**Hand-over after the customer visit**

The customer sells household appliances under several brand names and wants a round robot vacuum cleaner for flats with hard floors and thin rugs. They plan 50,000 a year. Their buyers have pets, and they don't want to cut hair out of the suction inlet.

**Size and mass**
- The body may be at most 360 mm across, not counting bristles, and 85 mm high, to pass under furniture.
- Mass is at most 2 kg, empty.

**Cleaning**
- It picks up dust, sand, crumbs and rice grains.
- One pass must sweep a path at least 340 mm wide.
- It carries 150 g of dirt in at least 0.2 litres of room, and is emptied without tools.

**Driving**
- At least 0.2 m/s on a hard floor.
- It crosses rug edges and door sills of 8 mm.
- It notices furniture at a push of 3 N or less, wherever it touches in front.
- It stops at stairs when driving forward, and stops when it is picked up.
- People rest a foot on these machines. Take 100 N on the deck.

**Power**
- 1.2 hours of cleaning per charge, at an average of 15 W.
- The customer already stocks a 12 V adapter with a 5.5 by 2.1 mm barrel plug. Owners plug it in by hand, so allow 40 N of push and 25 N of pull. A charge may take 4 hours.

**Controls**
- One start button on top, and the customer's existing 38 kHz infrared handset, which must work from any side.
- A main switch that cuts all drives.

It works indoors, in dust and hair, on dry floors. Owners should be able to replace the battery and other worn parts with a screwdriver. How it is made, and by whom, is open.

The designer's answer:

Heights are over the floor. The front is -y, measured from the body's centre.

## What the floor and the owner ask of it

I plan for 1.7 kg, and 1.85 kg with a full bin, which is 18 N.
- **Rug:** at a drag of 0.15 of the weight it takes 2.7 N, or 2.7 / 2 × 0.031 = 0.042 N m at each wheel.
- **Energy:** 15 W × 1.2 h = 18 Wh.
- **Foot:** 100 N, at worst all on one wheel.

## Getting dirt in without winding up hair

1. **A plain suction mouth, with no roller.** A roller would need a geared drive of its own, and it winds up hair. The price is weaker cleaning of carpet pile. The mouth narrows to a throat of 40.4 by 10.4 mm. At an estimated 3.3 litres a second the air rises there at 0.0033 / 0.00041 = 8 m/s, which should carry sand and rice.

2. **Two side brushes.** One brush would sweep 188 mm on its own side, and the mouth only 38 mm on the other: 226 mm in all. Two brushes at x = ±96 with tufts that reach 92 mm from their axes sweep 2 × (96 + 92) = 376 mm. The two circles stay 192 - 184 = 8 mm apart. A 300 motor with 30:1 spur gears turns each brush at about 160 rpm.

3. **The bin stands on the mouth, with the fan behind it.** A drawer at the rear edge would need a flat duct some 80 mm long, where grit can settle. Here the throat goes straight up into the bin and ends under a film flap. The filters come before the fan, so the impeller gets clean air.

4. **The bin seals by its own shape.** Its rear wall leans 10° and comes down on the outlet gasket like a wedge. Ribs under the lid end 0.1 mm above the bin's cover and keep it down.

## Wheels beside a wide bin

5. **The motor lies ahead of the axle.** A 370 motor in line with the wheel would reach in to x = 49.5, but the bin well's wall stands at 65.5. That would cost 16 mm of bin on each side. A flat gearbox with 56.4 mm between motor and axle puts the motor in front of the well.

6. **The gearbox is also the suspension arm.** It swings on the motor's axis by 15.5°, so the wheel drops 56.4 × sin 15.5° = 15 mm. A spring gives an estimated 4.4 N at the tyre. A switch meets the arm after 10 mm of drop, so an ordinary dip doesn't read as lifting.

7. **Four spur stages of module 0.6.** (34/12)³ × 38/12 = 72:1. Under load the wheel turns at 77 rpm, and a 62 mm tyre then gives 0.25 m/s.
   - Rated torque is 0.10 N m, against the 0.042 needed.
   - Current is limited to 0.5 A, which gives 0.26 N m at most. The last teeth then carry 0.26 / 0.0114 = 23 N, or 23 / (3.5 × 0.6 × 0.3) = 36 MPa in acetal.
   - Under 100 N at the tyre the 8 mm journal bends to about 22 MPa. A sintered bronze bush carries it.

8. **The axle is 20 mm behind the centre.** On the centre line the robot would turn within its own outline, but I estimate under 2 N on the front caster. Set back, the caster carries 3 to 4 N and stays down.

## Sills, stairs and table legs

9. **What leads over a sill has a ramp.** The belly is 10 mm up. The caster's fork leads with a 30° ramp, the mouth with one of about 28°, and the brush hubs are coned.

10. **A bumper round 174° of the front.** It slides 3.5 mm on two slotted tongues, and the 5 mm gap at its ends leaves room for that. Two sprung levers push it forward, each with a flag in an optical switch, so the controller knows which side was hit. A single central switch would not tell.

11. **Three infrared cliff sensors.** One is in front and one at 67° to each side. The front one looks down 30 mm ahead of the caster roller, which is 0.12 s at full speed.

12. **A prop beside each wheel.** A foot on the deck bears through a rib on the wheel cover onto the arm's stop, and so on the wheel. At its nearest, the rib ends 0.3 mm below the lid's tray.

## Power, leads and the handset

13. **Two 18650 cells of 3.2 Ah.** One holds 11.8 Wh and lasts 0.79 h. Two hold 23.7 Wh and lie flat ahead of the bin. They are charged at 1 A. Two 2.6 Ah cells would hold 19.2 Wh, and a 6% loss of capacity would use up their margin over the 18 Wh needed. The adapter's socket and the main switch share a panel at the left rear.

14. **Keyed plugs.** Leads run round the bin well through combs, with slack at wheels and bumper. Plugs differ wherever the pin-out differs. Both brush gearboxes are alike, so the right motor takes its two wires reversed to sweep inward. No plug prevents a mistake there, so it needs a test at the end of the line.

15. **The infrared receiver sits in a turret on the bumper.** A window in the front wall would see only forward. The turret's milky cap, the robot's highest point, scatters light down to the receiver.

## Making it, 50,000 a year

- **Shells, covers, gearbox halves, bin, fan:** injection-moulded ABS, mostly 2 to 2.5 mm thick, with drafted walls. The bin and the fan housing each need one slide for their leaning openings.
- **Gears, levers, sleeves, caster:** moulded acetal, for low friction. One cluster gear serves ten places.
- **Hinge arms:** glass-filled nylon, parted in their middle plane.
- **Tyres and brush arms:** TPE moulded over their hubs. The scraper and the bumper's soft strip are TPE mouldings of their own.
- **Turret cap, filter frame:** moulded polycarbonate and polypropylene.
- **Scraper clamp:** stamped stainless sheet.
- **Gaskets, pads, flap, sensor windows:** cut from sheet on steel-rule dies.
- **Bought:** motors, pack, switches, jack, pleated filter, magnets, pins, bushes, bristle tufts, screws.
- **Springs:** coiled from spring steel wire.

## Putting it together

1. Build wheel modules, brush gearboxes, fan, caster, port panel and bin aside. Gears are stacked on pins held in one half, and the motor's half closes over them.
2. Push the caster into the chassis from below. Then, from above: bump switches, levers, cliff sensors, brush gearboxes, wheel modules, springs, covers.
3. Add mouth, scraper, fan, port panel and main board, then plug in the leads and set the bin in its well.
4. Fit lid and button to the top shell, plug in the button, and close the case with four screws from below.
5. Plug in the receiver, slide the bumper on from the front, and fit its two sleeves and screws.
6. Fit battery, door and side brushes.

For service, a brush comes off with one screw, and the battery door and the scraper with three each.

## Check against the brief

| Target | Verdict |
|---|---|
| 360 mm across, 85 mm high | Met: 322 mm over the bumper strip, 77 mm at the turret |
| 2 kg | Met by estimate, 1.7 kg; to be weighed |
| 340 mm sweep | Met: 376 mm |
| 150 g, 0.2 litres, no tools | Met: about 0.22 litres; suction with a full bin is to be tested |
| Dust, sand, crumbs, rice | To be tested, on thin rugs as well |
| No hair to cut from the inlet | Met: nothing turns there. The side brushes still gather hair |
| 0.2 m/s | Met at 7.4 V, with 0.25; to be tested on a nearly flat pack |
| 8 mm sills | To be tested; the ramps are drawn for 10 mm |
| Bump at 3 N | To be tested; estimated at 2 N |
| Stairs, picking up | To be tested |
| 100 N foot | To be tested, on the lid as well |
| 1.2 h at 15 W | To be tested; on paper a new pack gives 23.7 / 15 = 1.58 h, and worn to 80% it still gives 0.8 × 1.58 = 1.26 h |
| 4 h charge | To be timed; 3.2 Ah at 1 A takes 3.2 h, and with an estimated 15% more for the slow end of the charge 3.2 × 1.15 = 3.7 h |
| Plug, 40 N in and 25 N out | To be tested |
| Handset from any side | To be tested |
| Start button, main switch | Met: one button on top, and the pack feeds every drive through the main switch, at 2.8 A with wheels and brushes stalled against its 6 A |
| Screwdriver service | Met for battery, brushes and scraper. Missed for wheels and caster: a worn tyre or caster means opening the case. Both must come out from below, by screws the owner can reach; how the wheel's pivot then still bears a foot has to be worked out |

**Weak spots I accept:** the wheels have no encoders, so turns are timed and the heading drifts. Nothing looks down at the rear, so the robot should only back over floor it has just crossed.

**Still open:** the brush bearings are plain and unsealed. They must be run in dust and hair before release, and get a seal if either comes through.

The model that follows still has wheels and caster that are fastened from inside. They hold up its release, because changing them reshapes the chassis.

design.py (build123d, millimetres) builds the pieces and their assembly, and ends with product, the parts list, where each made piece names the folder of its shop programs. Its other words: bodies: what moves as one, the first standing still; joins: how the copies of a body hold; joints: a tree, each at 0 in the pose drawn; stops: copies that meet at the end of a range; couples: gears, screws, belts and cables; followers: pushed along until they touch; rolls: how it runs on the floor; springs: their two ends; cables: drawn only; order: each copy with the way it comes from, and how far; show: about six seconds of the product at work; along: threaded on before the wire is fixed; limbs: a latch, tab or flap that bends as part of its piece; yearly: how many are made in a year; spec: the ratings, loads, sizes and flows of such a product; drives: what moves each axis; tools: tool points with their payload. Part 1 of 4:

FILE: design.py
"""Round robot vacuum cleaner with two side brushes, a suction mouth and a top-loading bin.

The front is -y and the robot's left is +x. Side 1 is the left, side -1 the right.
"""

import math

from build123d import *


# ---------------------------------------------------------------- moulding and fastening
WALL = 2.2  # shells and chassis
THIN = 2  # housings and covers
DRAFT = 1
RIB_DRAFT = 0.6
SHUT_DRAFT = 3  # where the halves of a mould shut on each other
COVE, RIB_COVE = 1.1, 0.6  # inside corners between walls, and at the roots of ribs and bosses
SCREW_D, PILOT_D, CLEAR_D, HEAD_ROOM_D = 2.6, 2, 2.9, 5.4  # thread-forming screws
BOSS_D, PILOT_DEPTH, CORING_D = 5.8, 8, 2.8
PIN_GRIP = 0.025  # on plain steel: the gear pins are also trapped in blind holes, and the motor shafts knurled
KNURL = 0.1  # over the diameter of a shaft or pin that must stay fast in plastic
WASHER_D, WASHER_BORE, WASHER_T = 9, 3.2, 0.8  # ISO 7093 M3
BOARD_T = 1.6
LEAD_IN = 0.4  # at the mouths of bores and sockets

# ---------------------------------------------------------------- the skin
BODY_R = 160
BELLY_Z = 10
FLOOR_Z = BELLY_Z + WALL
BAND_Z, SEAM_Z, SEAM_CHAMFER, LAP_H = 13, 25, 0.3, 2
GROOVE_Z, RIM_Z = 62, 68
LEDGE_Z = GROOVE_Z - WALL
DECK_R, DECK_EDGE_Z, DECK_SLOPE = 134.5, 68.5, 0.044
LIP_R, LIP_Z = 141.7, GROOVE_Z + 0.4  # the bumper's inner edge
LEDGE_R = 144  # the groove's floor runs on under the bumper
FLOOR_R, BAND_LIP_R = 152, 151
BEVEL_L, BEVEL_Z = 3.5, FLOOR_Z - 0.5  # under the floor's front edge, which rides up on a sill
SHELL_END_Y, BUMPER_END_Y, END_LEAN = -3, -8, 3  # at the seam
APRON_Y, END_COVE = -16, 0.5  # closes the gap behind the bumper's ends
# Outlines are (radius, height) or (radius, height, corner radius).
RIM = [(144.5, RIM_Z, 0.8), (150.6, 67.4, 1.5), (151.3, 64), (158.4, 61.2, 11)]
SKIRT_FOOT = [(BODY_R, SEAM_Z + SEAM_CHAMFER), (BODY_R - SEAM_CHAMFER, SEAM_Z), (158.9, SEAM_Z), (158.8, SEAM_Z + LAP_H + 0.2), (157.7, SEAM_Z + LAP_H + 0.2)]
RIM_LINING = [(156.3, 59.7, 8.8), (149.1, 62.5, 1), (148.7, 65.4, 0.5), (145.8, 65.7, 0.5)]
LAP = [(BODY_R, SEAM_Z - SEAM_CHAMFER), (BODY_R - SEAM_CHAMFER, SEAM_Z), (158.8, SEAM_Z), (158.7, SEAM_Z + LAP_H), (157.7, SEAM_Z + LAP_H)]
STRIP_Z0, STRIP_Z1, STRIP_R, STRIP_ARC = 43, 53, 161.8, 161
TURRET_Y, TURRET_W, TURRET_L, TURRET_SEAM_Z, TURRET_Z, TURRET_WALL = -148, 22, 16.5, 70, 77, 1.3
COLLAR_FOOT_Z, COLLAR_FLARE = 55, 3
SPIGOT_TOP_Z, GATE_PAD_Y = TURRET_SEAM_Z + 2, TURRET_Y + 5.6  # under the cap
NOSE_W, NOSE_R = 38, 155.8
BUTTON_Y, BUTTON_W, BUTTON_L, BUTTON_R, BUTTON_Z = -110, 20.8, 19.6, 4.5, 71.2
SURROUND_W, SURROUND_L, SURROUND_Z = 23.8, 22.6, 70.1
LID_R, LID_FLAT_Y, LID_EDGE_Z, LID_CROWN_Z, LID_WALL = 97.7, -83.5, 70, 71.8, 2.5
LID_GAP, LID_FLAT_GAP, LID_PARTING_Z = 1, 1.5, 69.3
# The hump, front to back: y, height, half width on top, half width at its foot.
HUMP = [(-88, 70.9, 53, 57), (-75, 74, 52.6, 66), (-60, 75.9, 51.6, 70), (-38, 76.6, 50, 69), (-10, 76.1, 47.5, 65), (20, 74.4, 45.5, 60), (50, 72.2, 43.5, 54), (80, 69.9, 41, 48)]
HUMP_FOOT_Z = 69
RECESS_Y, RECESS_Z, RECESS_W, RECESS_RISE, RECESS_FLARE = -60, 70.8, 36, 1.8, 52
SCOOP_Y, SCOOP_R, SCOOP_FLOOR_R = 79, 44, 27
TRAY_Z = 63  # under the lid

# ---------------------------------------------------------------- gears, all
MODULE, SHIFT, BACKLASH = 0.6, 0.35, 0.12
PINION_TEETH, CLUSTER_TEETH, WHEEL_GEAR_TEETH, BRUSH_GEAR_TEETH = 12, 34, 38, 45
GEAR_PITCH = MODULE * (PINION_TEETH + CLUSTER_TEETH) / 2
GEAR_W, CLUSTER_L, GEAR_Z, GEAR_STEP, END_PLAY = 3, 7, 4, 3.5, 0.15  # along the axis, from the motor's face
WHEEL_GEAR_W, BRUSH_GEAR_W = 4, 3.5
GEAR_PIN_D, GEAR_PIN_Z, GEAR_BOSS_D, PRESS_LAND = 2, 1.7, 5, 2.9
WHEEL_PIN_L, BRUSH_PIN_L, GEAR_PIN_SEAT, GEAR_PIN_ROOM = 18, 16, 3, 0.75  # ISO 2338 pins, with room at the tip for their length tolerance
JOURNAL_D, SPIGOT_D, SPIGOT_Z, HEX_AF = 8, 6, 5, 6.4
MOTOR_D, MOTOR_SHAFT_D, MOTOR_SHAFT_L, MOTOR_BOSS_D, MOTOR_SCREW_R, MOTOR_TAB_R, MOTOR_TAB_L = 24.4, 2, 8, 6.45, 8.5, 8, 2.5
MOTOR_THREAD, BRUSH_MOTOR_THREAD, MOTOR_THREAD_L = 3, 2, 3.5  # the standard faces: M3 on the 370 and 520 cans, M2 on the 300
WHEEL_MOTOR_L, BRUSH_MOTOR_L, FAN_MOTOR_L, FAN_MOTOR_D = 30.8, 12.3, 20, 32

# ---------------------------------------------------------------- wheel modules, all
WHEEL_R, WHEEL_W, RIM_R, TREAD_DEPTH, TREADS = 31, 15, 26.5, 1.5, 24
AXLE_Y, MODULE_X = 20, 81.5  # the motor's face
ARM_L = 3 * GEAR_PITCH + MODULE * (PINION_TEETH + WHEEL_GEAR_TEETH) / 2
PIVOT_Y, ARM_DROP = AXLE_Y - ARM_L, 15.5
ARM_R, ARM_SPLIT, ARM_W, ARM_BOSS_R = 14.8, 11, 22.2, 4.2
ARM_NOSE, ARM_TAIL = -17.6, ARM_L + 18
ARM_SCREWS = [(ARM_NOSE, 0), (ARM_TAIL, 0), (1.5 * GEAR_PITCH, 13.7), (1.5 * GEAR_PITCH, -13.7)]
COLLAR_D, TRUNNION_D, PIVOT_PLAY = 28, 8, 0.3
BUSH_D, BUSH_L, BUSH_Z = 12, 4, ARM_W - THIN
WHEEL_Z, HEX_Z, WEB_Z = 25, 26.6, 35.5  # along the axle, from the motor's face
ARM_SPRING_AT, ARM_SPRING_D, ARM_SPRING_WIRE, ARM_SPRING_L = 31, 9, 0.7, 12.2
BOX_X0, BOX_X1, BOX_Y0, BOX_Y1, HOOD_Z = MODULE_X - 0.5, MODULE_X + ARM_W + 0.5, -60, 45, 50
ARCH_X0, ARCH_X1, ARCH_Y0, ARCH_Y1, ARCH_Z = 103, 123.2, -15, 53, 63.3
ARM_OPENING_Y = -27
COVER_SCREWS = [(113, -51), (91, 54), (73.5, -12)]
PROP_Y, PROP_GAP = 36, 0.3  # the rib that takes a load on the deck straight down to the arm's stop
# The lift switch hangs over the arm's nose, which meets its lever at 10 mm of the wheel's 15 mm drop.
LIFT_X, LIFT_Y, LIFT_Z, LIFT_SLOPE, LIFT_TRAVEL, LIFT_TABS = MODULE_X + ARM_SPLIT, -53.5, 46, 12.5, 12, 5.08
LIFT_SLOT_W, LIFT_SLOT_L = 11.6, 4.8  # passes the tabs, and the lead's plug

# ---------------------------------------------------------------- side brushes
BRUSH_X, BRUSH_Y = 96, -88
LONG_TUFT_R = 92
SHORT_TUFT_L, SHORT_TUFT_SWEEP = 38, 41
TUFT_W, TUFT_T, TUFT_Z, TUFT_ROOT_R, BRUSH_ARM_W, BRUSH_ARM_T = 4.4, 1.6, 7.4, 18, 7, 3.6
# Grip, slope and length of the tufts. The arms aim them down, so that the floor bends their tips up by 5 and 3.5 mm.
LONG_TUFT, SHORT_TUFT = (11, 9, LONG_TUFT_R - TUFT_ROOT_R), (5, 15, SHORT_TUFT_L)
BRUSH_HUB_D, BRUSH_SOCKET_Z, BRUSH_HUB_Z, BRUSH_CONE_R, BRUSH_CONE_Z = 11, 7.5, 12.6, 8.5, 3.5
BRUSH_BOX_L = 2 * GEAR_PITCH + MODULE * (PINION_TEETH + BRUSH_GEAR_TEETH) / 2
BRUSH_BOX_TURN, BRUSH_MOTOR_Z, BRUSH_SPLIT, BRUSH_BOX_W = 20, 31.7, 8, 18.7
BRUSH_BOX_R0, BRUSH_BOX_R1 = 13.8, 16.9
BRUSH_EARS = [(4.7, 18), (4.7, -18), (BRUSH_BOX_L - 2, 20.5)]
BRUSH_LOCK = (BRUSH_BOX_L - 2, -20.5)  # the screw that keeps the gearbox shut on its way to the chassis

# ---------------------------------------------------------------- caster, all
CASTER_Y, CASTER_TRAIL, ROLLER_R, ROLLER_W, CASTER_AXLE_D, CASTER_AXLE_L = -115, 4.5, 10, 12, 3, 18
FORK_R, FORK_W, FORK_Z, CASTER_ROOF_Z, CASTER_TOP_Z, STEM_D = 16.8, 18.8, 12.2, 23.5, 33, 7
TOE_Y, TOE_Z, TOE_SLOPE = -2, 2.5, 30  # the fork's ramp, which lifts the robot until the roller takes over

# ---------------------------------------------------------------- bumper guides and sensors, all
BUMPER_STROKE = 3.5
BAND_SCREW_R, BAND_SCREW_ANGLES, BAND_TOWER_Z = 151, (-80, -54, -12, 12, 54, 80), 48  # angles from the front
TONGUE_X, TONGUE_Y, TONGUE_W, TONGUE_Z, TONGUE_T = 60, -108, 13, 57, 2.4
SLEEVE_D, SLEEVE_FLANGE_D, SLEEVE_FLANGE_T = 5.4, 7.8, 1.2
LEVER_X, LEVER_Y, LEVER_Z, LEVER_H, LEVER_PIVOT_D = 30, -131, 30.5, 6, 6
LEVER_NOSE, LEVER_NOSE_R, LEVER_SPRING_AT, LEVER_FLAG_AT, LEVER_SWING = (40, -6.8), 3, 12, 30, 6
LEVER_SPRING_D, LEVER_SPRING_WIRE, LEVER_SPRING_L, LEVER_SPRING_FREE = 5, 0.4, 13, 19
LEVER_FRONT, LEVER_STOP = -2.5, -1.5  # the lever's front face, and the degrees that it swings forward when the bumper is off
BUMP_SENSOR_Y, BUMP_SENSOR_Z, BUMP_SENSOR_HOLES = -121.5, 22.5, 19
CLIFF_R, CLIFF_ANGLES, CLIFF_W, CLIFF_L, CLIFF_EAR, CLIFF_EAR_Z, CLIFF_BOARD_Z = 141, (0, 67, -67), 16, 10, 13, 18.6, 19.8
CLIFF_EYE_X = 3
CLIFF_WINDOW_Z, CLIFF_WINDOW_T = BELLY_Z + 0.2, 0.5

# ---------------------------------------------------------------- air path, all
MOUTH_Y, MOUTH_W, MOUTH_L, MOUTH_LIP_Z, MOUTH_TOP_Z = -2, 76, 11, 5, 16.3
MOUTH_RAMP_Y = -18.8  # where the ramp ahead of the lip leaves the belly
THROAT_W, THROAT_L, THROAT_Z = 40, 10, 10.5  # 3.3 litres a second rise here at 8 m/s, which carries sand and rice
SCRAPER_Y, SCRAPER_W, SCRAPER_T, CLAMP_T, SCRAPER_SCREWS = 7.5, 12.5, 1.5, 0.8, [(-34, 15), (0, 15), (34, 15)]
WELL_X, WELL_Y0, WELL_Y1, WELL_R = 63, -21, 59, 8
BIN_X, BIN_Y0, BIN_Y1, BIN_Z0, BIN_Z1, BIN_R, BIN_FLANGE = 58.5, -18.8, 56.8, 18.3, 57, 6, 1.8
BIN_LEAN = 10  # of the rear wall: it comes down on its gasket like a wedge, and the bin goes in one way round only
CHIMNEY_Z, FLAP_T = 40, 0.05
BIN_RIB_X, GASKET_T, GASKET_GAP = 48, 1.5, 1
HOLD_DOWN_X, HOLD_DOWN_Y, HOLD_DOWN_GAP = 46, 6, 0.1  # the lid's ribs over the bin: its magnets hold 12 N there, and the gaskets push up with 4 N
OUTLET_W, OUTLET_Z0, OUTLET_Z1, OUTLET_GASKET_T, OUTLET_GAP = 46, 27.5, 48.5, 4, 2.8
FILTER_W, FILTER_H, FILTER_D, FILTER_WALL, PAD_T, HEPA_T, FILTER_WEDGE = 84, 35, 13, 1.4, 3, 8.6, 0.25
FILTER_Z, FILTER_TAB_W, FILTER_TAB_L, FILTER_GUIDE_Z = 37.7, 24, 10, 53
BIN_COVER_Z, CLIP_W, BARB_W, CATCH_Z = BIN_Z1 + GASKET_GAP, 16, 6, 47
HANDLE_Y, HANDLE_R, HANDLE_W, HANDLE_RISE = 8, 36, 4, 2.8
FAN_Y, FAN_Z, VOLUTE_TOP_Z, PLENUM_X, FAN_EYE_D = 110, 20.5, 34.2, 27, 26
PLENUM_Y, HOOD_Y, FAN_HOOD_Z, EXHAUST_X = 55.4, 70, 58, -15
IMPELLER_R, BLADES, SHROUD_Z, BLADE_Z, BLADE_H = 27, 7, 23.3, 24.5, 6
SCROLL = (29.3, 31.5, 33.8, 36)  # from the axis to the front, left, rear and right wall
FAN_SCREWS = [(32, 16.8), (-26.3, 28.2), (11.5, -31.6)]  # from the fan's axis
FAN_MOUNTS = [(36, -30), (-35, -38), (17, 36.5)]
VENT_X, VENT_PITCH, VENTS, VENT_Y, VENT_W, VENT_L = 48, 8, 5, 87, 3, 28

# ---------------------------------------------------------------- lid hinges, all
HINGE_X, HINGE_Y, HINGE_Z, HINGE_W, HINGE_PIN_D, LID_OPEN = 44, -94, 63.5, 9, 4, 95
HINGE_FOOT_Z, HINGE_SCREW_Y, KEEPER_Z, KEEPER_T, KEEPER_SEAT, KEEPER_SCREW_X = 66, -72, 61.4, 4.2, 2.6, 10.4
HINGE_PIN_L = 3.1
MAGNET_Y, MAGNET_D, MAGNET_H = 88, 6, 3

# ---------------------------------------------------------------- electrics and case screws, all
BATTERY_Y, PACK_L, PACK_W, PACK_H, DOOR_Z, DOOR_SCREW_Y, PACK_PAD_T = -62, 67, 37, 19, 14.2, 26.5, 1.5  # two 18650 cells
BAY_Z = DOOR_Z + PACK_H + 1
PLUG_ROOM_W, PLUG_Y = 18, -38  # the alcove of the bay in which the pack is plugged into the underside of the main board
MAIN_Y, MAIN_W, MAIN_L, MAIN_Z = -77.5, 80, 97, 39.5
MAIN_SCREWS = [(33, -34), (-33, -34), (33, -100), (-33, -100)]
# Sockets on the main board: x, y and the turn of the row of pins.
SOCKETS = {"battery": (0, PLUG_Y, 180), "switch": (11, -33.5, 0), "jack": (23.5, -33.5, 0), "fan": (-20, -33.5, 0),
           "left wheel": (35.5, -44, 90), "left lift": (35.5, -53, 90), "left brush": (35.5, -62, 90), "left cliff": (35.5, -87, 90),
           "right wheel": (-35.5, -44, 90), "right lift": (-35.5, -53, 90), "right brush": (-35.5, -62, 90), "right cliff": (-35.5, -87, 90),
           "left bump": (35.5, -113, 90), "right bump": (-35.5, -113, 90), "receiver": (0, -119.5, 0), "front cliff": (-14.5, -121.5, 0), "button": (15, -121.5, 0)}
# Keyed JST plugs: series and ways by the kind of lead. Only leads with the same pin-out share a plug; a lead with fewer wires takes the middle ways.
PLUGS = {"fan": ("XH", 2), "battery": ("XH", 3), "switch": ("XH", 4), "wheel": ("PH", 2), "receiver": ("PH", 3), "button": ("PH", 3), "jack": ("PH", 4),
         "brush": ("ZH", 2), "bump": ("ZH", 3), "lift": ("ZH", 4), "cliff": ("ZH", 5)}
PLUG_SIZES = {"XH": (2.5, 7), "PH": (2, 6), "ZH": (1.5, 4.5)}  # pitch and height; they carry 3, 2 and 1 A
FRONT_SOCKET = "receiver"  # lies on its side at the front edge, where a finger reaches it after the case is shut
CLIFF_LEAD, BUTTON_LEAD, RECEIVER_LEAD = (14.5, 0), (0, 8), (5, 0)  # where the leads are soldered into the small boards
BUTTON_BOARD_Z, BUTTON_BOARD_W, BUTTON_BOARD_L, BUTTON_SCREW_X, BUTTON_SEAT_Z, BUTTON_TRAVEL = 58, 50, 22, 21, 66.5, 0.25
BUTTON_PLAY = 0.4  # under the surround, so that the switch is never held down
RECEIVER_W, RECEIVER_L, RECEIVER_T = 15, 8.4, 1
PLUG_HOLE_X, PLUG_HOLE_W, PLUG_HOLE_L = 2, 9, 6.4  # in the turret's floor: passes a three-way JST PH plug, 7.8 x 4.5
PORT_ANGLE, PORT_R, PORT_W, PORT_Z, PORT_TOP_Z, PORT_FOOT_Z, JACK_X, ROCKER_X = 130, 153, 36, 35.5, 44, 15, 9.5, -7
PORT_POST_X, PORT_POST_Z, PORT_GUSSET_L = PORT_W / 2 + 2.6, PORT_Z + 2.5, 8  # the panel's slotted posts reach above the jack's axis
ROCKER_THROW = 22
CORE_D = 0.9  # of the ribbons, AWG 28
LOOM_X, LOOM_Y, LOOM_Z = 71, -31, 52.5  # the leads' lanes beside and ahead of the bin well
CASE_SCREWS, CASE_TOWER_Z = [(108, 64), (-108, 64), (52, 114), (-52, 114)], 57
COMB_Y = 30
FLOOR_RIBS = [((58, -46), 43, 16), ((72, COMB_Y), 15, 27), ((134.5, -6), 19.5, 22)]  # middle, length and top

SUBTRACT, INTERSECT = Mode.SUBTRACT, Mode.INTERSECT
SIDES = (1, -1)


# ================================================================ features
def tan(degrees):
    return math.tan(math.radians(degrees))


def polar(r, degrees):
    return r * math.cos(math.radians(degrees)), r * math.sin(math.radians(degrees))


def contour(*corners):
    """A face within corners (x, y), or (x, y, radius) where the corner is round."""
    points, runs = [Vector(c[0], c[1]) for c in corners], []
    for k, corner in enumerate(corners):
        p, r = points[k], corner[2] if len(corner) > 2 else 0
        a, b = (points[k - 1] - p).normalized(), (points[(k + 1) % len(points)] - p).normalized()
        half = math.radians(a.get_angle(b)) / 2
        runs.append((p + a * (r / math.tan(half)), p + (a + b).normalized() * (r / math.sin(half) - r), p + b * (r / math.tan(half))) if r else (p,))
    edges = []
    for run, following in zip(runs, runs[1:] + runs[:1]):
        if len(run) > 1:
            edges.append(Edge.make_three_point_arc(*run))
        if (following[0] - run[-1]).length > 1e-6:
            edges.append(Edge.make_line(run[-1], following[0]))
    face = Face(Wire(edges))
    return face if face.normal_at().Z > 0 else -face


def oblong(x0, x1, y0, y1, r=0):
    return contour((x0, y0, r), (x1, y0, r), (x1, y1, r), (x0, y1, r))


def centred(w, l, r=0, at=(0, 0)):
    return oblong(at[0] - w / 2, at[0] + w / 2, at[1] - l / 2, at[1] + l / 2, r)


def tapered(face, z0, z1, draft=DRAFT):
    """A drafted extrusion: the face lies at z0 and shrinks toward z1."""
    solid = Solid.extrude_taper(face, (0, 0, abs(z1 - z0)), draft) if draft else Solid.extrude(face, (0, 0, abs(z1 - z0)))
    return (solid if z1 > z0 else solid.mirror(Plane.XY)).translate((0, 0, z0))


def slab(face, z0, z1):
    return Solid.extrude(face, (0, 0, abs(z1 - z0))).translate((0, 0, min(z0, z1)))


def pad(at, w, l, z0, z1, r=0, draft=DRAFT):
    """A drafted block, w by l at its tip z1, which grows toward its root z0."""
    grow = abs(z1 - z0) * tan(draft)
    return tapered(centred(w + 2 * grow, l + 2 * grow, r and r + grow, at), z0, z1, draft)


def peg(at, d, z0, z1, draft=DRAFT):
    """A round boss or cored hole, d across at its tip z1, which grows toward its root z0."""
    base, h = Plane((at[0], at[1], z0), z_dir=(0, 0, 1 if z1 > z0 else -1)), abs(z1 - z0)
    return Solid.make_cone(d / 2 + h * tan(draft), d / 2, h, base) if draft else Solid.make_cylinder(d / 2, h, base)


def hole(at, d, z0, z1):
    return peg(at, d, z0, z1, 0)


def pilot(at, z0, z1):
    """A cored hole for a thread-forming screw, from its mouth at z0."""
    return peg(at, PILOT_D + 0.06 - 2 * abs(z1 - z0) * tan(RIB_DRAFT), z0, z1, RIB_DRAFT)


def lead_in(at, d, z, way, size=LEAD_IN):
    """The chamfer at the mouth of a bore, which runs from z upward (1) or downward (-1)."""
    return peg(at, d - 0.2, z, z + way * (size + 0.1), 45)


def rod(start, end, d):
    way = Vector(end) - Vector(start)
    return Solid.make_cylinder(d / 2, way.length, Plane(start, z_dir=way))


def turned(*outline):
    """A solid of revolution about z from an outline of (radius, height)."""
    return Solid.revolve(contour(*outline).rotate(Axis.X, 90), 360, Axis.Z)


def across(face, x0, x1):
    """An outline of (y, z), extruded along x."""
    return Solid.extrude(Plane.YZ.offset(x0) * face, (x1 - x0, 0, 0))


def behind(y, lean=END_LEAN):
    """All that lies behind a plane which crosses the seam at y and leans back."""
    return across(contour((y - 50 * tan(lean), SEAM_Z - 50), (250, SEAM_Z - 50), (250, SEAM_Z + 100), (y + 100 * tan(lean), SEAM_Z + 100)), -250, 250)


def hexagon(af):
    return contour(*[polar(af / math.sqrt(3), 60 * k) for k in range(6)])


def hex_socket(z0, z1):
    """Takes an output gear's hexagon, from its chamfered mouth at z0."""
    return [tapered(hexagon(HEX_AF + 0.15), z0, z1, RIB_DRAFT), tapered(hexagon(HEX_AF + 0.15 + 2 * LEAD_IN), z0, z0 + math.copysign(LEAD_IN + 0.1, z1 - z0), 45)]


def blend(lower, z0, upper, z1):
    """A body with straight sides between two like outlines."""
    return Solid.make_loft([face.outer_wire().translate((0, 0, z)) for face, z in ((lower, z0), (upper, z1))], ruled=True)


def rounded(solid, z, r=COVE):
    """A block or pocket with round edges at the height z."""
    return solid.fillet(r, solid.edges().filter_by_position(Axis.Z, z - 0.01, z + 0.01))


def inside_corners(part, z0, z1=None):
    """The edges at one height, or between two, where faces meet in a sharp inside corner."""
    normals, corners = {}, ShapeList()
    for face in part.faces():
        for edge in face.edges().filter_by_position(Axis.Z, z0 - 0.01, (z0 if z1 is None else z1) + 0.01):
            normal = face.normal_at(edge @ 0.5)
            if edge in normals and normal.cross(edge % 0.5).dot(normals[edge]) > 0.5:
                corners.append(edge)
            normals[edge] = normal
    return corners


def paired(*solids):
    """The features and their mirror images on the robot's other side."""
    return [*solids, *(s.mirror(Plane.YZ) for s in solids)]


def flat_hull(r0, r1, length):
    """The outline round two circles, at the origin and at length along x."""
    lean = math.degrees(math.asin((r1 - r0) / length))
    a, b = Vector(polar(r0, 90 + lean)), Vector(length, 0) + Vector(polar(r1, 90 + lean))
    a2, b2 = Vector(a.X, -a.Y), Vector(b.X, -b.Y)
    return Face(Wire([Edge.make_line(a2, b2), Edge.make_three_point_arc(b2, (length + r1, 0), b), Edge.make_line(b, a), Edge.make_three_point_arc(a, (-r0, 0), a2)]))


def teeth(count):
    """An involute spur gear. A pinion has a tooth toward +x, and a wheel a gap toward -x."""
    shift, pressure = SHIFT if count == PINION_TEETH else -SHIFT, math.radians(20)
    pitch_r = MODULE * count / 2
    base_r, tip_r, root_r = pitch_r * math.cos(pressure), pitch_r + MODULE * (1 + shift) - 0.03, pitch_r - MODULE * (1.25 - shift)
    involute = lambda r: math.tan(math.acos(base_r / r)) - math.acos(base_r / r)
    thick = MODULE * (math.pi / 2 + 2 * shift * math.tan(pressure)) - BACKLASH / 2
    half = lambda r: math.degrees(thick / (2 * pitch_r) + involute(pitch_r) - involute(max(r, base_r)))
    start = max(base_r, root_r)
    flank, edges = (start, (start + tip_r) / 2, tip_r), []
    for k in range(count):
        mid = 360 / count * k + (0 if count == PINION_TEETH else 180 + 180 / count)
        up, down = [polar(r, mid - half(r)) for r in flank], [polar(r, mid + half(r)) for r in reversed(flank)]
        feet = polar(root_r, mid - half(start)), polar(root_r, mid + half(start))
        edges += [Edge.make_three_point_arc(*up), Edge.make_line(up[-1], down[0]), Edge.make_three_point_arc(*down), Edge.make_line(feet[1], polar(root_r, mid + 360 / count - half(start)))]
        if start > root_r:
            edges += [Edge.make_line(feet[0], up[0]), Edge.make_line(down[-1], feet[1])]
    return Face(Wire(edges))


# ================================================================ places of the modules
def deck_z(r):
    return DECK_EDGE_Z + (DECK_R - r) * DECK_SLOPE


def bearing(r, angle):
    """A place on the floor plan, at an angle from the front toward the robot's left."""
    return Rot(0, 0, angle) * Pos(0, -r, 0)


def xy(place):
    return place.position.X, place.position.Y


def wheel_module(side):
    """Origin on the motor's face; x toward the axle, z toward the wheel."""
    return Location(Plane((side * MODULE_X, PIVOT_Y, WHEEL_R), x_dir=(0, 1, 0), z_dir=(side, 0, 0)))


def brush_module(side):
    """Origin on the motor's face; x toward the brush, z down."""
    dx, dy = polar(1, -BRUSH_BOX_TURN)
    return Location(Plane((side * (BRUSH_X - BRUSH_BOX_L * dx), BRUSH_Y - BRUSH_BOX_L * dy, BRUSH_MOTOR_Z), x_dir=(side * dx, dy, 0), z_dir=(0, 0, -1)))


def cluster_place(k):
    return Pos((k + 1) * GEAR_PITCH, 0, GEAR_Z + k * GEAR_STEP)


def gear_pin_z(k, length):
    """The tip of a cluster's pin: as deep in the motor's half as the pressed seat beyond the cluster allows."""
    return max(GEAR_PIN_Z, GEAR_Z + k * GEAR_STEP + CLUSTER_L + GEAR_PIN_SEAT - length)


def bin_wall_y(z):
    """The outside of the bin's leaning rear wall."""
    return BIN_Y1 - (BIN_Z1 - z) * tan(BIN_LEAN)


def bin_rear(z, inset=0):
    """A place on that wall, or ahead of it: x across, y up the wall, z toward the front."""
    return Pos(0, bin_wall_y(z) - inset, z) * Rot(90 - BIN_LEAN, 0, 0)


FILTER = bin_rear(FILTER_Z, THIN + GASKET_GAP)
KEEPER_SCREWS = [(side * HINGE_X + end * KEEPER_SCREW_X, HINGE_Y) for side in SIDES for end in SIDES]
BRUSH_POSTS = [xy(brush_module(side) * Pos(*ear)) for side in SIDES for ear in BRUSH_EARS]
BAND_SCREWS = [xy(bearing(BAND_SCREW_R, angle)) for angle in BAND_SCREW_ANGLES]
CLIFF_PLACES = [bearing(CLIFF_R, angle) for angle in CLIFF_ANGLES]
BUMP_SCREWS = [(side * (LEVER_X + LEVER_FLAG_AT + end * BUMP_SENSOR_HOLES / 2), BUMP_SENSOR_Y) for side in SIDES for end in SIDES]
DOOR_SCREWS = [(0, BATTERY_Y - DOOR_SCREW_Y)] + [(side * (PLUG_ROOM_W / 2 + 8.5), BATTERY_Y + DOOR_SCREW_Y) for side in SIDES]
FAN_POSTS = [(x, FAN_Y + y) for x, y in FAN_MOUNTS]
PORT = bearing(PORT_R, PORT_ANGLE)
LEVER_SEAT_Y = LEVER_Y + 1 + LEVER_SPRING_L


# ================================================================ chassis
def wheel_box(grow):
    """The plan of the wall round a wheel module."""
    out, into = 2 + grow, 3.4 - grow
    return contour((BOX_X0 - grow, BOX_Y0 - grow, out), (BOX_X1 + grow, BOX_Y0 - grow, out), (BOX_X1 + grow, ARCH_Y0 - grow, into), (ARCH_X1 + grow, ARCH_Y0 - grow, out),
                   (ARCH_X1 + grow, ARCH_Y1 + grow, out), (ARCH_X0 - grow, ARCH_Y1 + grow, out), (ARCH_X0 - grow, BOX_Y1 + grow, into), (BOX_X0 - grow, BOX_Y1 + grow, out))


def saddles():
    """The seats of a wheel module's collar and trunnion."""
    return [rod((BOX_X0 - 3, PIVOT_Y, WHEEL_R), (BOX_X0 + 1, PIVOT_Y, WHEEL_R), COLLAR_D + PIVOT_PLAY), rod((BOX_X1 - 1, PIVOT_Y, WHEEL_R), (BOX_X1 + 3, PIVOT_Y, WHEEL_R), TRUNNION_D + PIVOT_PLAY)]


def well(grow):
    return oblong(-WELL_X - grow, WELL_X + grow, WELL_Y0 - grow, WELL_Y1 + grow, WELL_R + grow)


def door_plan(grow):
    x, y, tip = PACK_L / 2 + 3.5 + grow, PACK_W / 2 + 3.5 + grow, DOOR_SCREW_Y + 4.5 + grow
    quarter = lambda ear: [(x, y, 2 + grow), (ear + grow, y, 3.2 - grow), (ear + grow, tip, 3 + grow)]
    half = lambda ear: quarter(ear) + [(-a, b, r) for a, b, r in reversed(quarter(ear))]
    return contour(*half(DOOR_SCREWS[1][0] + 5), *[(-a, -b, r) for a, b, r in half(6)]).translate((0, BATTERY_Y, 0))


def bay_plan(grow):
    """The battery bay, with the alcove for its plug."""
    x, y, alcove = PACK_L / 2 + 0.5 + grow, PACK_W / 2 + 0.5 + grow, PLUG_ROOM_W / 2 + grow
    half = [(x, BATTERY_Y - y, 1.5 + grow), (x, BATTERY_Y + y, 1.5 + grow), (alcove, BATTERY_Y + y, 4 - grow), (alcove, PLUG_Y + 5.3 + grow, 1.5 + grow)]
    return contour(*half, *[(-a, b, r) for a, b, r in reversed(half)])


def bin_rib():
    """Leads the bin in, and keeps it against its outlet gasket."""
    root, wall, face = FLOOR_Z - 1, WELL_Y0 - 1.2, lambda z: BIN_Y0 + (BIN_Z1 - z) * tan(DRAFT) - 0.1
    side = contour((wall, root), (face(root), root), (face(48), 48), (wall, 54))
    return across(side, BIN_RIB_X - 3, BIN_RIB_X + 3) & pad((BIN_RIB_X, WELL_Y0), 1.3, 20, root, 55, 0, RIB_DRAFT)


def bin_rest():
    """Carries the bin's rear edge and follows its leaning wall, so that a bin turned round stands well proud and keeps the lid open."""
    root, wall, face = FLOOR_Z - 1, WELL_Y1 + 1.2, lambda z: bin_wall_y(z) + 0.6
    side = contour((42, root), (wall, root), (wall, 54), (face(50), 50), (face(BIN_Z0), BIN_Z0), (42, BIN_Z0))
    return across(side, BIN_RIB_X - 3, BIN_RIB_X + 3) & pad((BIN_RIB_X, WELL_Y1 - 6), 1.3, 20, root, 55, 0, RIB_DRAFT)


def port_post():
    """Holds one edge of the port panel. A gusset behind it takes the push of the charging plug."""
    root, depth, back = FLOOR_Z - 1, 5.2, 3.9
    toe = back + PORT_GUSSET_L
    side = contour((back - 1, root), (toe, root), (toe - 0.1, FLOOR_Z + 2), (back - 1, PORT_POST_Z - 1))
    gusset = across(side, PORT_POST_X - 3, PORT_POST_X + 3) & pad((PORT_POST_X, back), 1.3, 20, root, PORT_POST_Z, 0, RIB_DRAFT)
    return pad((PORT_POST_X, back - depth / 2), 4.4, depth, root, PORT_POST_Z, 0, RIB_DRAFT) + gusset


def lever_seats():
    """A pocket for the lever's spring, a ramp that squeezes the spring on its way in, and the lever's forward stop."""
    root, x, top, squeeze = FLOOR_Z - 1, LEVER_X + LEVER_SPRING_AT, LEVER_Z + LEVER_H / 2, LEVER_SPRING_FREE - LEVER_SPRING_L
    ramp = contour((LEVER_SEAT_Y + 0.2, root), (LEVER_SEAT_Y + 10, root), (LEVER_SEAT_Y + 10, top + 10), (LEVER_SEAT_Y + squeeze, top + 10), (LEVER_SEAT_Y + 0.2, top))
    stop_y = LEVER_Y + LEVER_FRONT + LEVER_SPRING_AT * tan(LEVER_STOP)
    return [pad((x, LEVER_SEAT_Y + 0.9), 8.4, 1.8, root, top, 0, RIB_DRAFT), pad((x, LEVER_SEAT_Y - 2), 1.2, 5, root, LEVER_Z - LEVER_SPRING_D / 2 - 0.2, 0, RIB_DRAFT),
            *[pad((x + end * 3.85, LEVER_SEAT_Y - 1.1), 1.3, 5.8, root, top, 0, RIB_DRAFT) for end in SIDES],
            across(ramp, x - 3, x + 3) & pad((x, LEVER_SEAT_Y + 2), 1.3, 2 * squeeze - 2, root, top + 11, 0, RIB_DRAFT), pad((x, stop_y - 2.5), 1.5, 5, root, top, 0, RIB_DRAFT)]


def mouth_hull(grow):
    """The plan of the suction mouth with its ramp, where it passes the floor."""
    x = MOUTH_W / 2 + 2.2 + grow
    return oblong(-x, x, MOUTH_RAMP_Y - grow, MOUTH_Y + MOUTH_L / 2 + 3.2 + grow, 5.2 + grow)


def plenum(grow, corner=0.8):
    """The room under the fan, from the bin well to the fan's eye."""
    x = PLENUM_X + grow
    return contour((-x, PLENUM_Y - grow, corner), (x, PLENUM_Y - grow, corner), (x, FAN_Y + x - 6, x - 4), (-x, FAN_Y + x - 6, x - 4))


def ledge_cone(inset=0):
    """What the shells keep of their front halves, where the bumper covers them."""
    r = LEDGE_R - inset
    return turned((0, 0), (r + GROOVE_Z * tan(SHUT_DRAFT), 0), (r, GROOVE_Z), (DECK_R + 4, GROOVE_Z), (DECK_R + 4, 80), (0, 80))


def case_tower(at, top, bore):
    return peg(at, bore + 2 * 1.7, FLOOR_Z - 1, top, RIB_DRAFT)


CHASSIS_POSTS = ([(at, MAIN_Z) for at in MAIN_SCREWS] + [((side * x, y), WHEEL_R) for side in SIDES for x, y in COVER_SCREWS]
                 + [(at, BRUSH_MOTOR_Z - BRUSH_SPLIT - THIN) for at in BRUSH_POSTS] + [(at, BUMP_SENSOR_Z) for at in BUMP_SCREWS]
                 + [(at, FAN_Z) for at in FAN_POSTS] + [(xy(place * Pos(CLIFF_EAR, 0)), CLIFF_EAR_Z) for place in CLIFF_PLACES])
CHASSIS_TOWERS = [(at, CASE_TOWER_Z, HEAD_ROOM_D) for at in CASE_SCREWS] + [((side * TONGUE_X, TONGUE_Y), TONGUE_Z - 0.3, SLEEVE_FLANGE_D + 0.4) for side in SIDES]


def make_chassis():
    root, well_top, lever_seat = FLOOR_Z - 1, TRAY_Z - WALL, LEVER_Z - LEVER_H / 2
    with BuildPart() as chassis:
        # Floor and rear wall, closed by an end wall and an apron behind each end of the bumper
        add(turned((0, BELLY_Z), (159.2, BELLY_Z, 6), *LAP, (157.1, FLOOR_Z, 3.8), (0, FLOOR_Z)))
        add(turned((144, root), (155, root), (158.3, 15), (159.3, SEAM_Z), (144, SEAM_Z)) - behind(SHELL_END_Y + WALL, -DRAFT))
        add(turned((FLOOR_R - BEVEL_L, 0), (170, 0), (170, 40), (140, 40), (140, FLOOR_Z), (FLOOR_R, FLOOR_Z), (FLOOR_R, BEVEL_Z), (FLOOR_R - BEVEL_L, BELLY_Z)) - behind(SHELL_END_Y), mode=SUBTRACT)
        add(turned((157, SEAM_Z), (161, SEAM_Z), (161, 30), (157, 30)) - behind(SHELL_END_Y + WALL + 0.3), mode=SUBTRACT)
        add((turned((143.3, root), (146, root), (145.8, SEAM_Z), (143.6, SEAM_Z)) & behind(APRON_Y)) - behind(SHELL_END_Y + 1, -DRAFT))
        add(turned((FLOOR_R - 4, BELLY_Z), (NOSE_R - BEVEL_L / 2, BELLY_Z), (NOSE_R, BEVEL_Z), (NOSE_R, FLOOR_Z), (FLOOR_R - 4, FLOOR_Z)) & slab(contour((-NOSE_W / 2 - 12, -145), (-NOSE_W / 2 + 4, -158), (NOSE_W / 2 - 4, -158), (NOSE_W / 2 + 12, -145)), 0, 20))
        # Bin well, wheel boxes and the plenum under the fan
        add(tapered(well(WALL + 0.3), root, well_top, RIB_DRAFT) - tapered(well(0.3), well_top, root, RIB_DRAFT))
        add(paired(tapered(wheel_box(THIN + 0.2), root, WHEEL_R, RIB_DRAFT) - tapered(wheel_box(0), WHEEL_R, root, RIB_DRAFT)))
        add(tapered(plenum(2.4), root, FAN_Z - GASKET_GAP, RIB_DRAFT))
        add(tapered(plenum(0, 1.5), FAN_Z - GASKET_GAP, FLOOR_Z, RIB_DRAFT), mode=SUBTRACT)
        add(pad((0, WELL_Y1 + 1), 2 * (PLENUM_X + THIN) + 2.4, 10, well_top + 1, FAN_Z - GASKET_GAP, 0, RIB_DRAFT), mode=SUBTRACT)  # the fan's hood stands in this notch
        add(paired(*saddles()), mode=SUBTRACT)
        # Battery bay and caster well
        add([tapered(door_plan(WALL + 0.2), root, DOOR_Z + WALL), rounded(tapered(bay_plan(WALL + 0.4), root, BAY_Z + WALL), BAY_Z + WALL, COVE + WALL)])
        fillet(inside_corners(chassis.part, DOOR_Z + WALL), COVE)
        with Locations((0, CASTER_Y, 0)):
            add(turned((0, root), (FORK_R + 3.3, root), (FORK_R + 3, CASTER_ROOF_Z + WALL, 6.2), (STEM_D / 2 + 2.2, CASTER_ROOF_Z + WALL, COVE), (STEM_D / 2 + 2, CASTER_TOP_Z), (0, CASTER_TOP_Z)))
        fillet(inside_corners(chassis.part, FLOOR_Z).filter_by_position(Axis.X, -DECK_R, DECK_R), COVE)
        # Rests of the bin, the port panel's slots and the floor's ribs
        add(paired(bin_rest(), bin_rib()))
        with Locations(PORT):
            add(paired(port_post()))
            add(pad((0, 1), PORT_W + 6.3, THIN + 0.2, PORT_POST_Z + 0.5, PORT_FOOT_Z, 0, RIB_DRAFT), mode=SUBTRACT)
            add(tapered(centred(PORT_W + 3, THIN + 0.2, 0, (0, 1)), PORT_FOOT_Z, FLOOR_Z + RIB_COVE + 0.2, RIB_DRAFT), mode=SUBTRACT)  # cores the posts' feet, and leaves a ledge for the panel
        add(paired(*[pad(at, length, 1.3, root, top, 0, RIB_DRAFT) for at, length, top in FLOOR_RIBS]))
        fillet(inside_corners(chassis.part, FLOOR_Z).filter_by_position(Axis.X, -DECK_R, DECK_R), RIB_COVE)
        # Screw towers and posts; pivots, seats and stops of the bump levers
        add([peg(at, BOSS_D, DOOR_Z, DOOR_Z + PILOT_DEPTH) for at in DOOR_SCREWS])
        add([case_tower(*tower) for tower in CHASSIS_TOWERS] + [peg(at, BOSS_D, root, top, RIB_DRAFT) for at, top in CHASSIS_POSTS])
        add(paired(peg((LEVER_X, LEVER_Y), 9, root, lever_seat), peg((LEVER_X, LEVER_Y), LEVER_PIVOT_D - 0.1, lever_seat, lever_seat + LEVER_H + 0.3, RIB_DRAFT)))
        fillet(inside_corners(chassis.part, FLOOR_Z, DOOR_Z + WALL).filter_by(lambda edge: edge.is_closed), RIB_COVE)
        add(paired(*lever_seats()))
        # Combs for the leads beside the well, which the top shell closes
        add(paired(pad((LOOM_X - 0.5, COMB_Y), 13, 1.3, root, well_top - 0.3, 0, RIB_DRAFT) - pad((LOOM_X, COMB_Y), 4.4, 5, well_top, LOOM_Z + 0.8)))
        # Pockets from below
        add([rounded(tapered(door_plan(0.3), BELLY_Z, DOOR_Z), DOOR_Z, 0.8), rounded(tapered(bay_plan(0.4), BELLY_Z + 1, BAY_Z), BAY_Z)], mode=SUBTRACT)
        with Locations((0, CASTER_Y, 0)):
            add(turned((0, BELLY_Z), (FORK_R + 1.2, BELLY_Z), (FORK_R + 0.9, CASTER_ROOF_Z, 4), (STEM_D / 2 + 0.5, CASTER_ROOF_Z), (STEM_D / 2 + 0.12, CASTER_ROOF_Z + 0.4), (STEM_D / 2 + 0.01, CASTER_TOP_Z), (0, CASTER_TOP_Z)), mode=SUBTRACT)
        add([peg(at, bore, BELLY_Z, top - THIN, RIB_DRAFT) for at, top, bore in CHASSIS_TOWERS]
            + [peg(at, CORING_D, BELLY_Z, top - PILOT_DEPTH - 1.2, RIB_DRAFT) for at, top in CHASSIS_POSTS if top - PILOT_DEPTH > FLOOR_Z + 1]
            + paired(peg((LEVER_X, LEVER_Y), 5, BELLY_Z, lever_seat - 3.5)), mode=SUBTRACT)
        # Holes and windows
        add(paired(slab(wheel_box(-0.25), 0, FLOOR_Z + COVE) & slab(oblong(0, 200, ARM_OPENING_Y, 100), 0, 20)), mode=SUBTRACT)
        add([hole(at, SLEEVE_D + 0.2 if bore > HEAD_ROOM_D else CLEAR_D, top - 3, top) for at, top, bore in CHASSIS_TOWERS]
            + [pilot(at, top, max(top - PILOT_DEPTH, BELLY_Z + 1.5)) for at, top in CHASSIS_POSTS]
            + [pilot(at, DOOR_Z, DOOR_Z + PILOT_DEPTH - 1.3) for at in DOOR_SCREWS] + [hole(at, CLEAR_D, BELLY_Z, FLOOR_Z) for at in SCRAPER_SCREWS]
            + paired(pilot((LEVER_X, LEVER_Y), lever_seat + LEVER_H + 0.3, lever_seat - 2), hole((BRUSH_X, BRUSH_Y), BRUSH_HUB_D + 2, BELLY_Z, FLOOR_Z))
            + paired(*[slab(centred(VENT_W, VENT_L - 2 * k, VENT_W / 2, (VENT_X + k * VENT_PITCH, VENT_Y - k)), BELLY_Z, FLOOR_Z) for k in range(VENTS)])
            + [place * slab(centred(CLIFF_W + 0.3, CLIFF_L + 0.3, 1.6), BELLY_Z, FLOOR_Z + COVE) for place in CLIFF_PLACES]
            + [slab(mouth_hull(0.1), BELLY_Z, FLOOR_Z), tapered(mouth_hull(0.1 + RIB_COVE), FLOOR_Z, FLOOR_Z - RIB_COVE - 0.1, 45), slab(centred(12, 8, 1, (0, PLUG_Y)), BAY_Z, BAY_Z + WALL),
               slab(centred(2, 3, 0, (0, -NOSE_R)), BELLY_Z, FLOOR_Z)], mode=SUBTRACT)
    return chassis.part


def make_battery_door():
    with BuildPart() as door:
        add(rounded(slab(door_plan(0), DOOR_Z - THIN, DOOR_Z), DOOR_Z, 0.8))
        add([hole(at, CLEAR_D, DOOR_Z - THIN, DOOR_Z) for at in DOOR_SCREWS], mode=SUBTRACT)
        add([pad((x, BATTERY_Y), 1.2, PACK_W, DOOR_Z - THIN, BELLY_Z + 0.4, 0.5) for x in (-24, -8, 8, 24)])  # ribs, which serve as a grip
    return door.part


def make_port_panel():
    """Carries the main switch and the charging jack. Its face lies on z = 0, and y is up."""
    high = PORT_TOP_Z - PORT_Z - 0.2
    with BuildPart() as panel:
        add(slab(oblong(-PORT_W / 2 - 3, PORT_W / 2 + 3, PORT_FOOT_Z - PORT_Z, high + 2, 0.8), -THIN, 0))
        add(tapered(centred(PORT_W - 0.4, 2 * high, 1.5), 0, 5) - tapered(centred(PORT_W - 3, 2 * high - 2.6, 0.5), 5, 0))
        add([hole((JACK_X, 0), 8.2, -THIN, 0), slab(centred(13.5, 8.5, 0, (ROCKER_X, 0)), -THIN, 0)], mode=SUBTRACT)  # M8 jack; the rocker's standard cut-out
    return panel.part


# ================================================================ top shell, lid and button
def lid_plan(grow, flat_grow):
    r, y = LID_R + grow, LID_FLAT_Y - flat_grow
    x = math.sqrt(r * r - y * y)
    return Face(Wire([Edge.make_line((-x, y), (x, y)), Edge.make_three_point_arc((x, y), (0, r), (-x, y))]))


def tray(grow, top):
    """The room under the lid or, grown by a wall, its outside."""
    block = tapered(lid_plan(LID_GAP + grow, LID_FLAT_GAP + grow), top, TRAY_Z - grow, 2)
    return rounded(block.fillet(2 + grow, block.edges().sort_by(SortBy.LENGTH)[:2]), TRAY_Z - grow, COVE + grow)


def hinge_slot():
    return pad((HINGE_X, -77), HINGE_W + 2, 24, TRAY_Z - WALL - 1, 67.8, 0, SHUT_DRAFT)


def port_notch():
    return PORT * pad((0, -5), PORT_W, 12, SEAM_Z - 1, PORT_TOP_Z, 0, SHUT_DRAFT)

def make_top_shell():
    under_tray, under_deck = TRAY_Z - WALL, 67.6
    with BuildPart() as shell:
        # Deck, groove, rim and skirt; the front half ends at the groove's floor
        add(turned((80, deck_z(80)), (DECK_R, DECK_EDGE_Z, 0.8), (DECK_R + 0.5, GROOVE_Z, 0.8), (LIP_R - 0.2, GROOVE_Z, 0.8), *RIM, *SKIRT_FOOT, *RIM_LINING, (144.7, 63.5), (144.6, LEDGE_Z),
                   (DECK_R - 1.6, LEDGE_Z, 0.8 + WALL), (DECK_R - 2.1, deck_z(DECK_R - 2) - WALL, COVE), (80, deck_z(80) - WALL)), rotation=(0, 0, -90))
        add(turned((143, 61), (145.5, 66.7), (149.6, 66.4), (150.2, 63.2), (157.4, 60.4, 10), (159.3, SEAM_Z), (145, SEAM_Z)).rotate(Axis.Z, -90) - behind(SHELL_END_Y + WALL) & behind(SHELL_END_Y))
        add(turned((LEDGE_R - WALL, 61), (LEDGE_R + 3, 61), (LEDGE_R + 3, SEAM_Z), (LEDGE_R - 0.3, SEAM_Z)) - behind(SHELL_END_Y + WALL) & behind(APRON_Y, -END_LEAN))
        add(Solid.make_cylinder(170, 80) - ledge_cone() - behind(SHELL_END_Y), mode=SUBTRACT)
        end_corners = inside_corners(shell.part, SEAM_Z, GROOVE_Z).filter_by_position(Axis.Y, APRON_Y, SHELL_END_Y + 2 * WALL)
        fillet(end_corners.filter_by(lambda edge: 2 * WALL < edge.length < GROOVE_Z), END_COVE)
        # The tray under the lid, and the finger scoop
        add(tray(WALL, 68.9))
        fillet(inside_corners(shell.part, under_deck, 68.5), COVE)
        add(turned((0, under_tray), (SCOOP_FLOOR_R + 0.5, under_tray, 16), (SCOOP_R - 0.4, 68.3), (0, 68.3)).translate((0, SCOOP_Y, 0)))
        add([tray(0, 71), turned((0, TRAY_Z), (SCOOP_FLOOR_R, TRAY_Z, 14), (SCOOP_R, 71), (0, 71)).translate((0, SCOOP_Y, 0))], mode=SUBTRACT)
        # Bosses, hinge saddles and the button's seat
        add([peg(at, BOSS_D, under_deck, CASE_TOWER_Z) for at in CASE_SCREWS] + [peg((0, MAGNET_Y), MAGNET_D + 3.2, under_tray, TRAY_Z - MAGNET_H - 1.5)]
            + [peg(at, BOSS_D, under_deck + 0.8, KEEPER_Z) for at in KEEPER_SCREWS]
            + paired(peg((TONGUE_X, TONGUE_Y), BOSS_D, under_deck, LEDGE_Z), peg((BUTTON_SCREW_X, BUTTON_Y), BOSS_D, under_deck, BUTTON_BOARD_Z),
                     *[pad((HINGE_X + end * (HINGE_W / 2 + 1.8), HINGE_Y), 2.8, HINGE_PIN_D + 3.6, under_deck + 0.8, KEEPER_Z) for end in SIDES])
            + [pad((0, BUTTON_Y), SURROUND_W + 3, SURROUND_L + 3, under_deck + 1, BUTTON_SEAT_Z, BUTTON_R + 2.8)])
        fillet(inside_corners(shell.part, under_tray, under_deck).filter_by(lambda edge: edge.is_closed), RIB_COVE)
        pin_slot = contour((HINGE_Y - HINGE_PIN_D / 2 - 0.15, KEEPER_Z - 1), (HINGE_Y + HINGE_PIN_D / 2 + 0.15, KEEPER_Z - 1), (HINGE_Y + HINGE_PIN_D / 2 + 0.08, HINGE_Z + HINGE_PIN_D / 2 + 0.1, 2), (HINGE_Y - HINGE_PIN_D / 2 - 0.08, HINGE_Z + HINGE_PIN_D / 2 + 0.1, 2))
        add([pilot(at, CASE_TOWER_Z, CASE_TOWER_Z + PILOT_DEPTH + 1.5) for at in CASE_SCREWS] + [pilot(at, KEEPER_Z, 67.6) for at in KEEPER_SCREWS]
            + paired(pilot((TONGUE_X, TONGUE_Y), LEDGE_Z, 67), pilot((BUTTON_SCREW_X, BUTTON_Y), BUTTON_BOARD_Z, 67), hinge_slot(),
                     across(pin_slot, HINGE_X - HINGE_W, HINGE_X + HINGE_W) & pad((HINGE_X, HINGE_Y), HINGE_W + 2 * HINGE_PIN_L + 0.6, 10, KEEPER_Z - 1, 67)), mode=SUBTRACT)
        # Openings for bin, button, magnet, port panel and the bumper's tongues
        add([slab(well(0.3), under_tray, TRAY_Z), peg((0, MAGNET_Y), MAGNET_D + 0.1, TRAY_Z, TRAY_Z - MAGNET_H, 0), port_notch(),
             slab(centred(SURROUND_W + 0.2, SURROUND_L + 0.2, BUTTON_R + 1.4, (0, BUTTON_Y)), BUTTON_SEAT_Z, 72)]
            + paired(slab(oblong(TONGUE_X - TONGUE_W / 2 - 1, TONGUE_X + TONGUE_W / 2 + 1, -150, -100), LEDGE_Z - 1, GROOVE_Z + 1) - hole((0, 0), 2 * (LIP_R - BUMPER_STROKE - 0.8), 0, 80)), mode=SUBTRACT)
    return shell.part


def lid_skin():
    """The body under the lid's upper face: a dome with the hump and its recess."""
    foot = HUMP_FOOT_Z - 12
    with BuildPart() as skin:
        with BuildSketch(Plane.XZ):
            with BuildLine():
                rim = LID_R + 6
                sphere_r = LID_R ** 2 / (2 * (LID_CROWN_Z - LID_EDGE_Z))
                RadiusArc((0, LID_CROWN_Z), (rim, LID_CROWN_Z - sphere_r + math.sqrt(sphere_r ** 2 - rim ** 2)), sphere_r)
                Polyline((rim, LID_CROWN_Z - sphere_r + math.sqrt(sphere_r ** 2 - rim ** 2)), (rim, foot - 2), (0, foot - 2), (0, LID_CROWN_Z))
            make_face()
        revolve(axis=Axis.Z)
        sections = [Plane.XZ.offset(-y) * contour((-base, foot), (base, foot), (base, HUMP_FOOT_Z), (top, z, 9), (-top, z, 9), (-base, HUMP_FOOT_Z)) for y, z, top, base in HUMP]
        add(Solid.make_loft([s.outer_wire() for s in sections]))
        deep, length = 9, 130
        recess = pad((0, length / 2), RECESS_W, length, deep, 0, 3, RECESS_FLARE)
        add(Pos(0, RECESS_Y, RECESS_Z) * Rot(RECESS_RISE, 0, 0) * recess.fillet(4, recess.faces().sort_by(Axis.Z)[0].edges()), mode=SUBTRACT)
    return skin.part


def make_lid():
    under = LID_EDGE_Z - LID_WALL
    with BuildPart() as lid:
        add([tapered(lid_plan(0, 0), LID_PARTING_Z, 80, 2), tapered(lid_plan(0, 0), LID_PARTING_Z, under - 2, 20)])
        add(lid_skin(), mode=INTERSECT)
        lip = slab(lid_plan(3, 3), under + 0.3, 80) - tapered(lid_plan(-THIN, -THIN), under, 80)  # runs along the front, where the hump meets the edge
        web = across(contour((-81, HINGE_FOOT_Z), (HINGE_SCREW_Y + 8, HINGE_FOOT_Z), (-25, 76), (-25, 80), (-81, 80)), 0, LID_R)
        ribs = paired(*[web & pad((HINGE_X + end * 3.2, -53), 1.3, 53, 80, HINGE_FOOT_Z - 1, 0, RIB_DRAFT) for end in SIDES])  # spread the hinges' load
        add(lid_skin().translate((0, 0, -LID_WALL)) - lip - ribs, mode=SUBTRACT)
        fillet(inside_corners(lid.part, under, HUMP_FOOT_Z + 6), RIB_COVE)
        add(paired(pad((HOLD_DOWN_X, HOLD_DOWN_Y), 1.3, 20, 73.7, BIN_COVER_Z + THIN + HOLD_DOWN_GAP, 0, RIB_DRAFT)))  # keep the bin down on its gaskets
        # Bosses and guides of the hinge arms, the magnet's boss and a stiffening ring
        add(paired(peg((HINGE_X, HINGE_SCREW_Y), BOSS_D, 73, HINGE_FOOT_Z), pad((HINGE_X, -79.5), HINGE_W - 0.6, 1.5, 71.5, HINGE_FOOT_Z)))
        add(peg((0, MAGNET_Y), MAGNET_D + 2.8, 69.5, TRAY_Z))
        add(turned((90, 69.3), (91.4, 69.3), (91.3, 65), (90.1, 65)) & behind(-58, 0))
        fillet(inside_corners(lid.part, TRAY_Z, LID_PARTING_Z).filter_by_position(Axis.Y, -60, LID_R), RIB_COVE)
        add(paired(pilot((HINGE_X, HINGE_SCREW_Y), HINGE_FOOT_Z, 72.4)) + [hole((0, MAGNET_Y), MAGNET_D + 0.1, TRAY_Z, TRAY_Z + MAGNET_H + 0.2), hole((0, MAGNET_Y), MAGNET_D - 1.5, TRAY_Z, 67.5)], mode=SUBTRACT)
    return lid.part


def make_hinge_arm():
    """A goose neck about the origin: x points to the rear, y up, and z along the hinge."""
    hub_r, inner_r, outer_r, spoke, spoke_w, tab_w = 3.2, 12, 15.5, -80, 3.5, 8
    foot_y, screw_x = HINGE_FOOT_Z - HINGE_Z, HINGE_SCREW_Y - HINGE_Y
    with BuildSketch() as neck:
        Circle(outer_r)
        Circle(inner_r, mode=SUBTRACT)
        with Locations(Rot(0, 0, spoke)):
            Rectangle(40, 40, align=(Align.MIN, Align.MIN), mode=INTERSECT)
            Rectangle(outer_r, spoke_w, align=(Align.MIN, Align.CENTER))
        Circle(outer_r, mode=INTERSECT)
        add(oblong(5, 30, foot_y, 20), mode=SUBTRACT)
    with BuildPart() as arm:
        for end in SIDES:
            add([tapered(neck.face(), 0, end * HINGE_W / 2), peg((0, 0), 2 * hub_r - 0.2, 0, end * HINGE_W / 2), peg((0, 0), HINGE_PIN_D - 0.1, end * HINGE_W / 2, end * (HINGE_W / 2 + HINGE_PIN_L))])
        add([tapered(oblong(inner_r + 0.4, screw_x + 4, 0, foot_y), 0, end * tab_w / 2, RIB_DRAFT) for end in SIDES])
        add([tapered(contour((outer_r - 2, 1), (outer_r - 2.6, -6.5), (screw_x - 2.7, -0.4), (screw_x - 2.7, 1)), 0, end * (tab_w / 2 - 0.5), RIB_DRAFT) for end in SIDES])  # gusset
        add([peg((0, 0), 1.6, end * (HINGE_W / 2 + HINGE_PIN_L), 0) for end in SIDES], mode=SUBTRACT)
        add(rod((screw_x, -1, 0), (screw_x, foot_y + 1, 0), CLEAR_D), mode=SUBTRACT)
    return arm.part


def make_hinge_keeper():
    """Shuts the saddles of one hinge, with a screw beside each pin. The origin lies under the hinge's axis."""
    x, notch, screws = KEEPER_SCREW_X + 4, HINGE_W / 2 + 0.5, [(end * KEEPER_SCREW_X, 0) for end in SIDES]
    half = [(notch + 1, -7.8, 2), (x, -3, 3), (x, 4, 3.5), (notch, 4, 1), (notch, -3.8, 0.5)]
    with BuildPart() as keeper:
        add(tapered(contour(*half, *[(-a, b, r) for a, b, r in reversed(half)]), 0, -KEEPER_T))
        add([hole(at, CLEAR_D, -KEEPER_T, 0) for at in screws] + [peg(at, HEAD_ROOM_D, -KEEPER_T, -KEEPER_SEAT) for at in screws], mode=SUBTRACT)
    return keeper.part
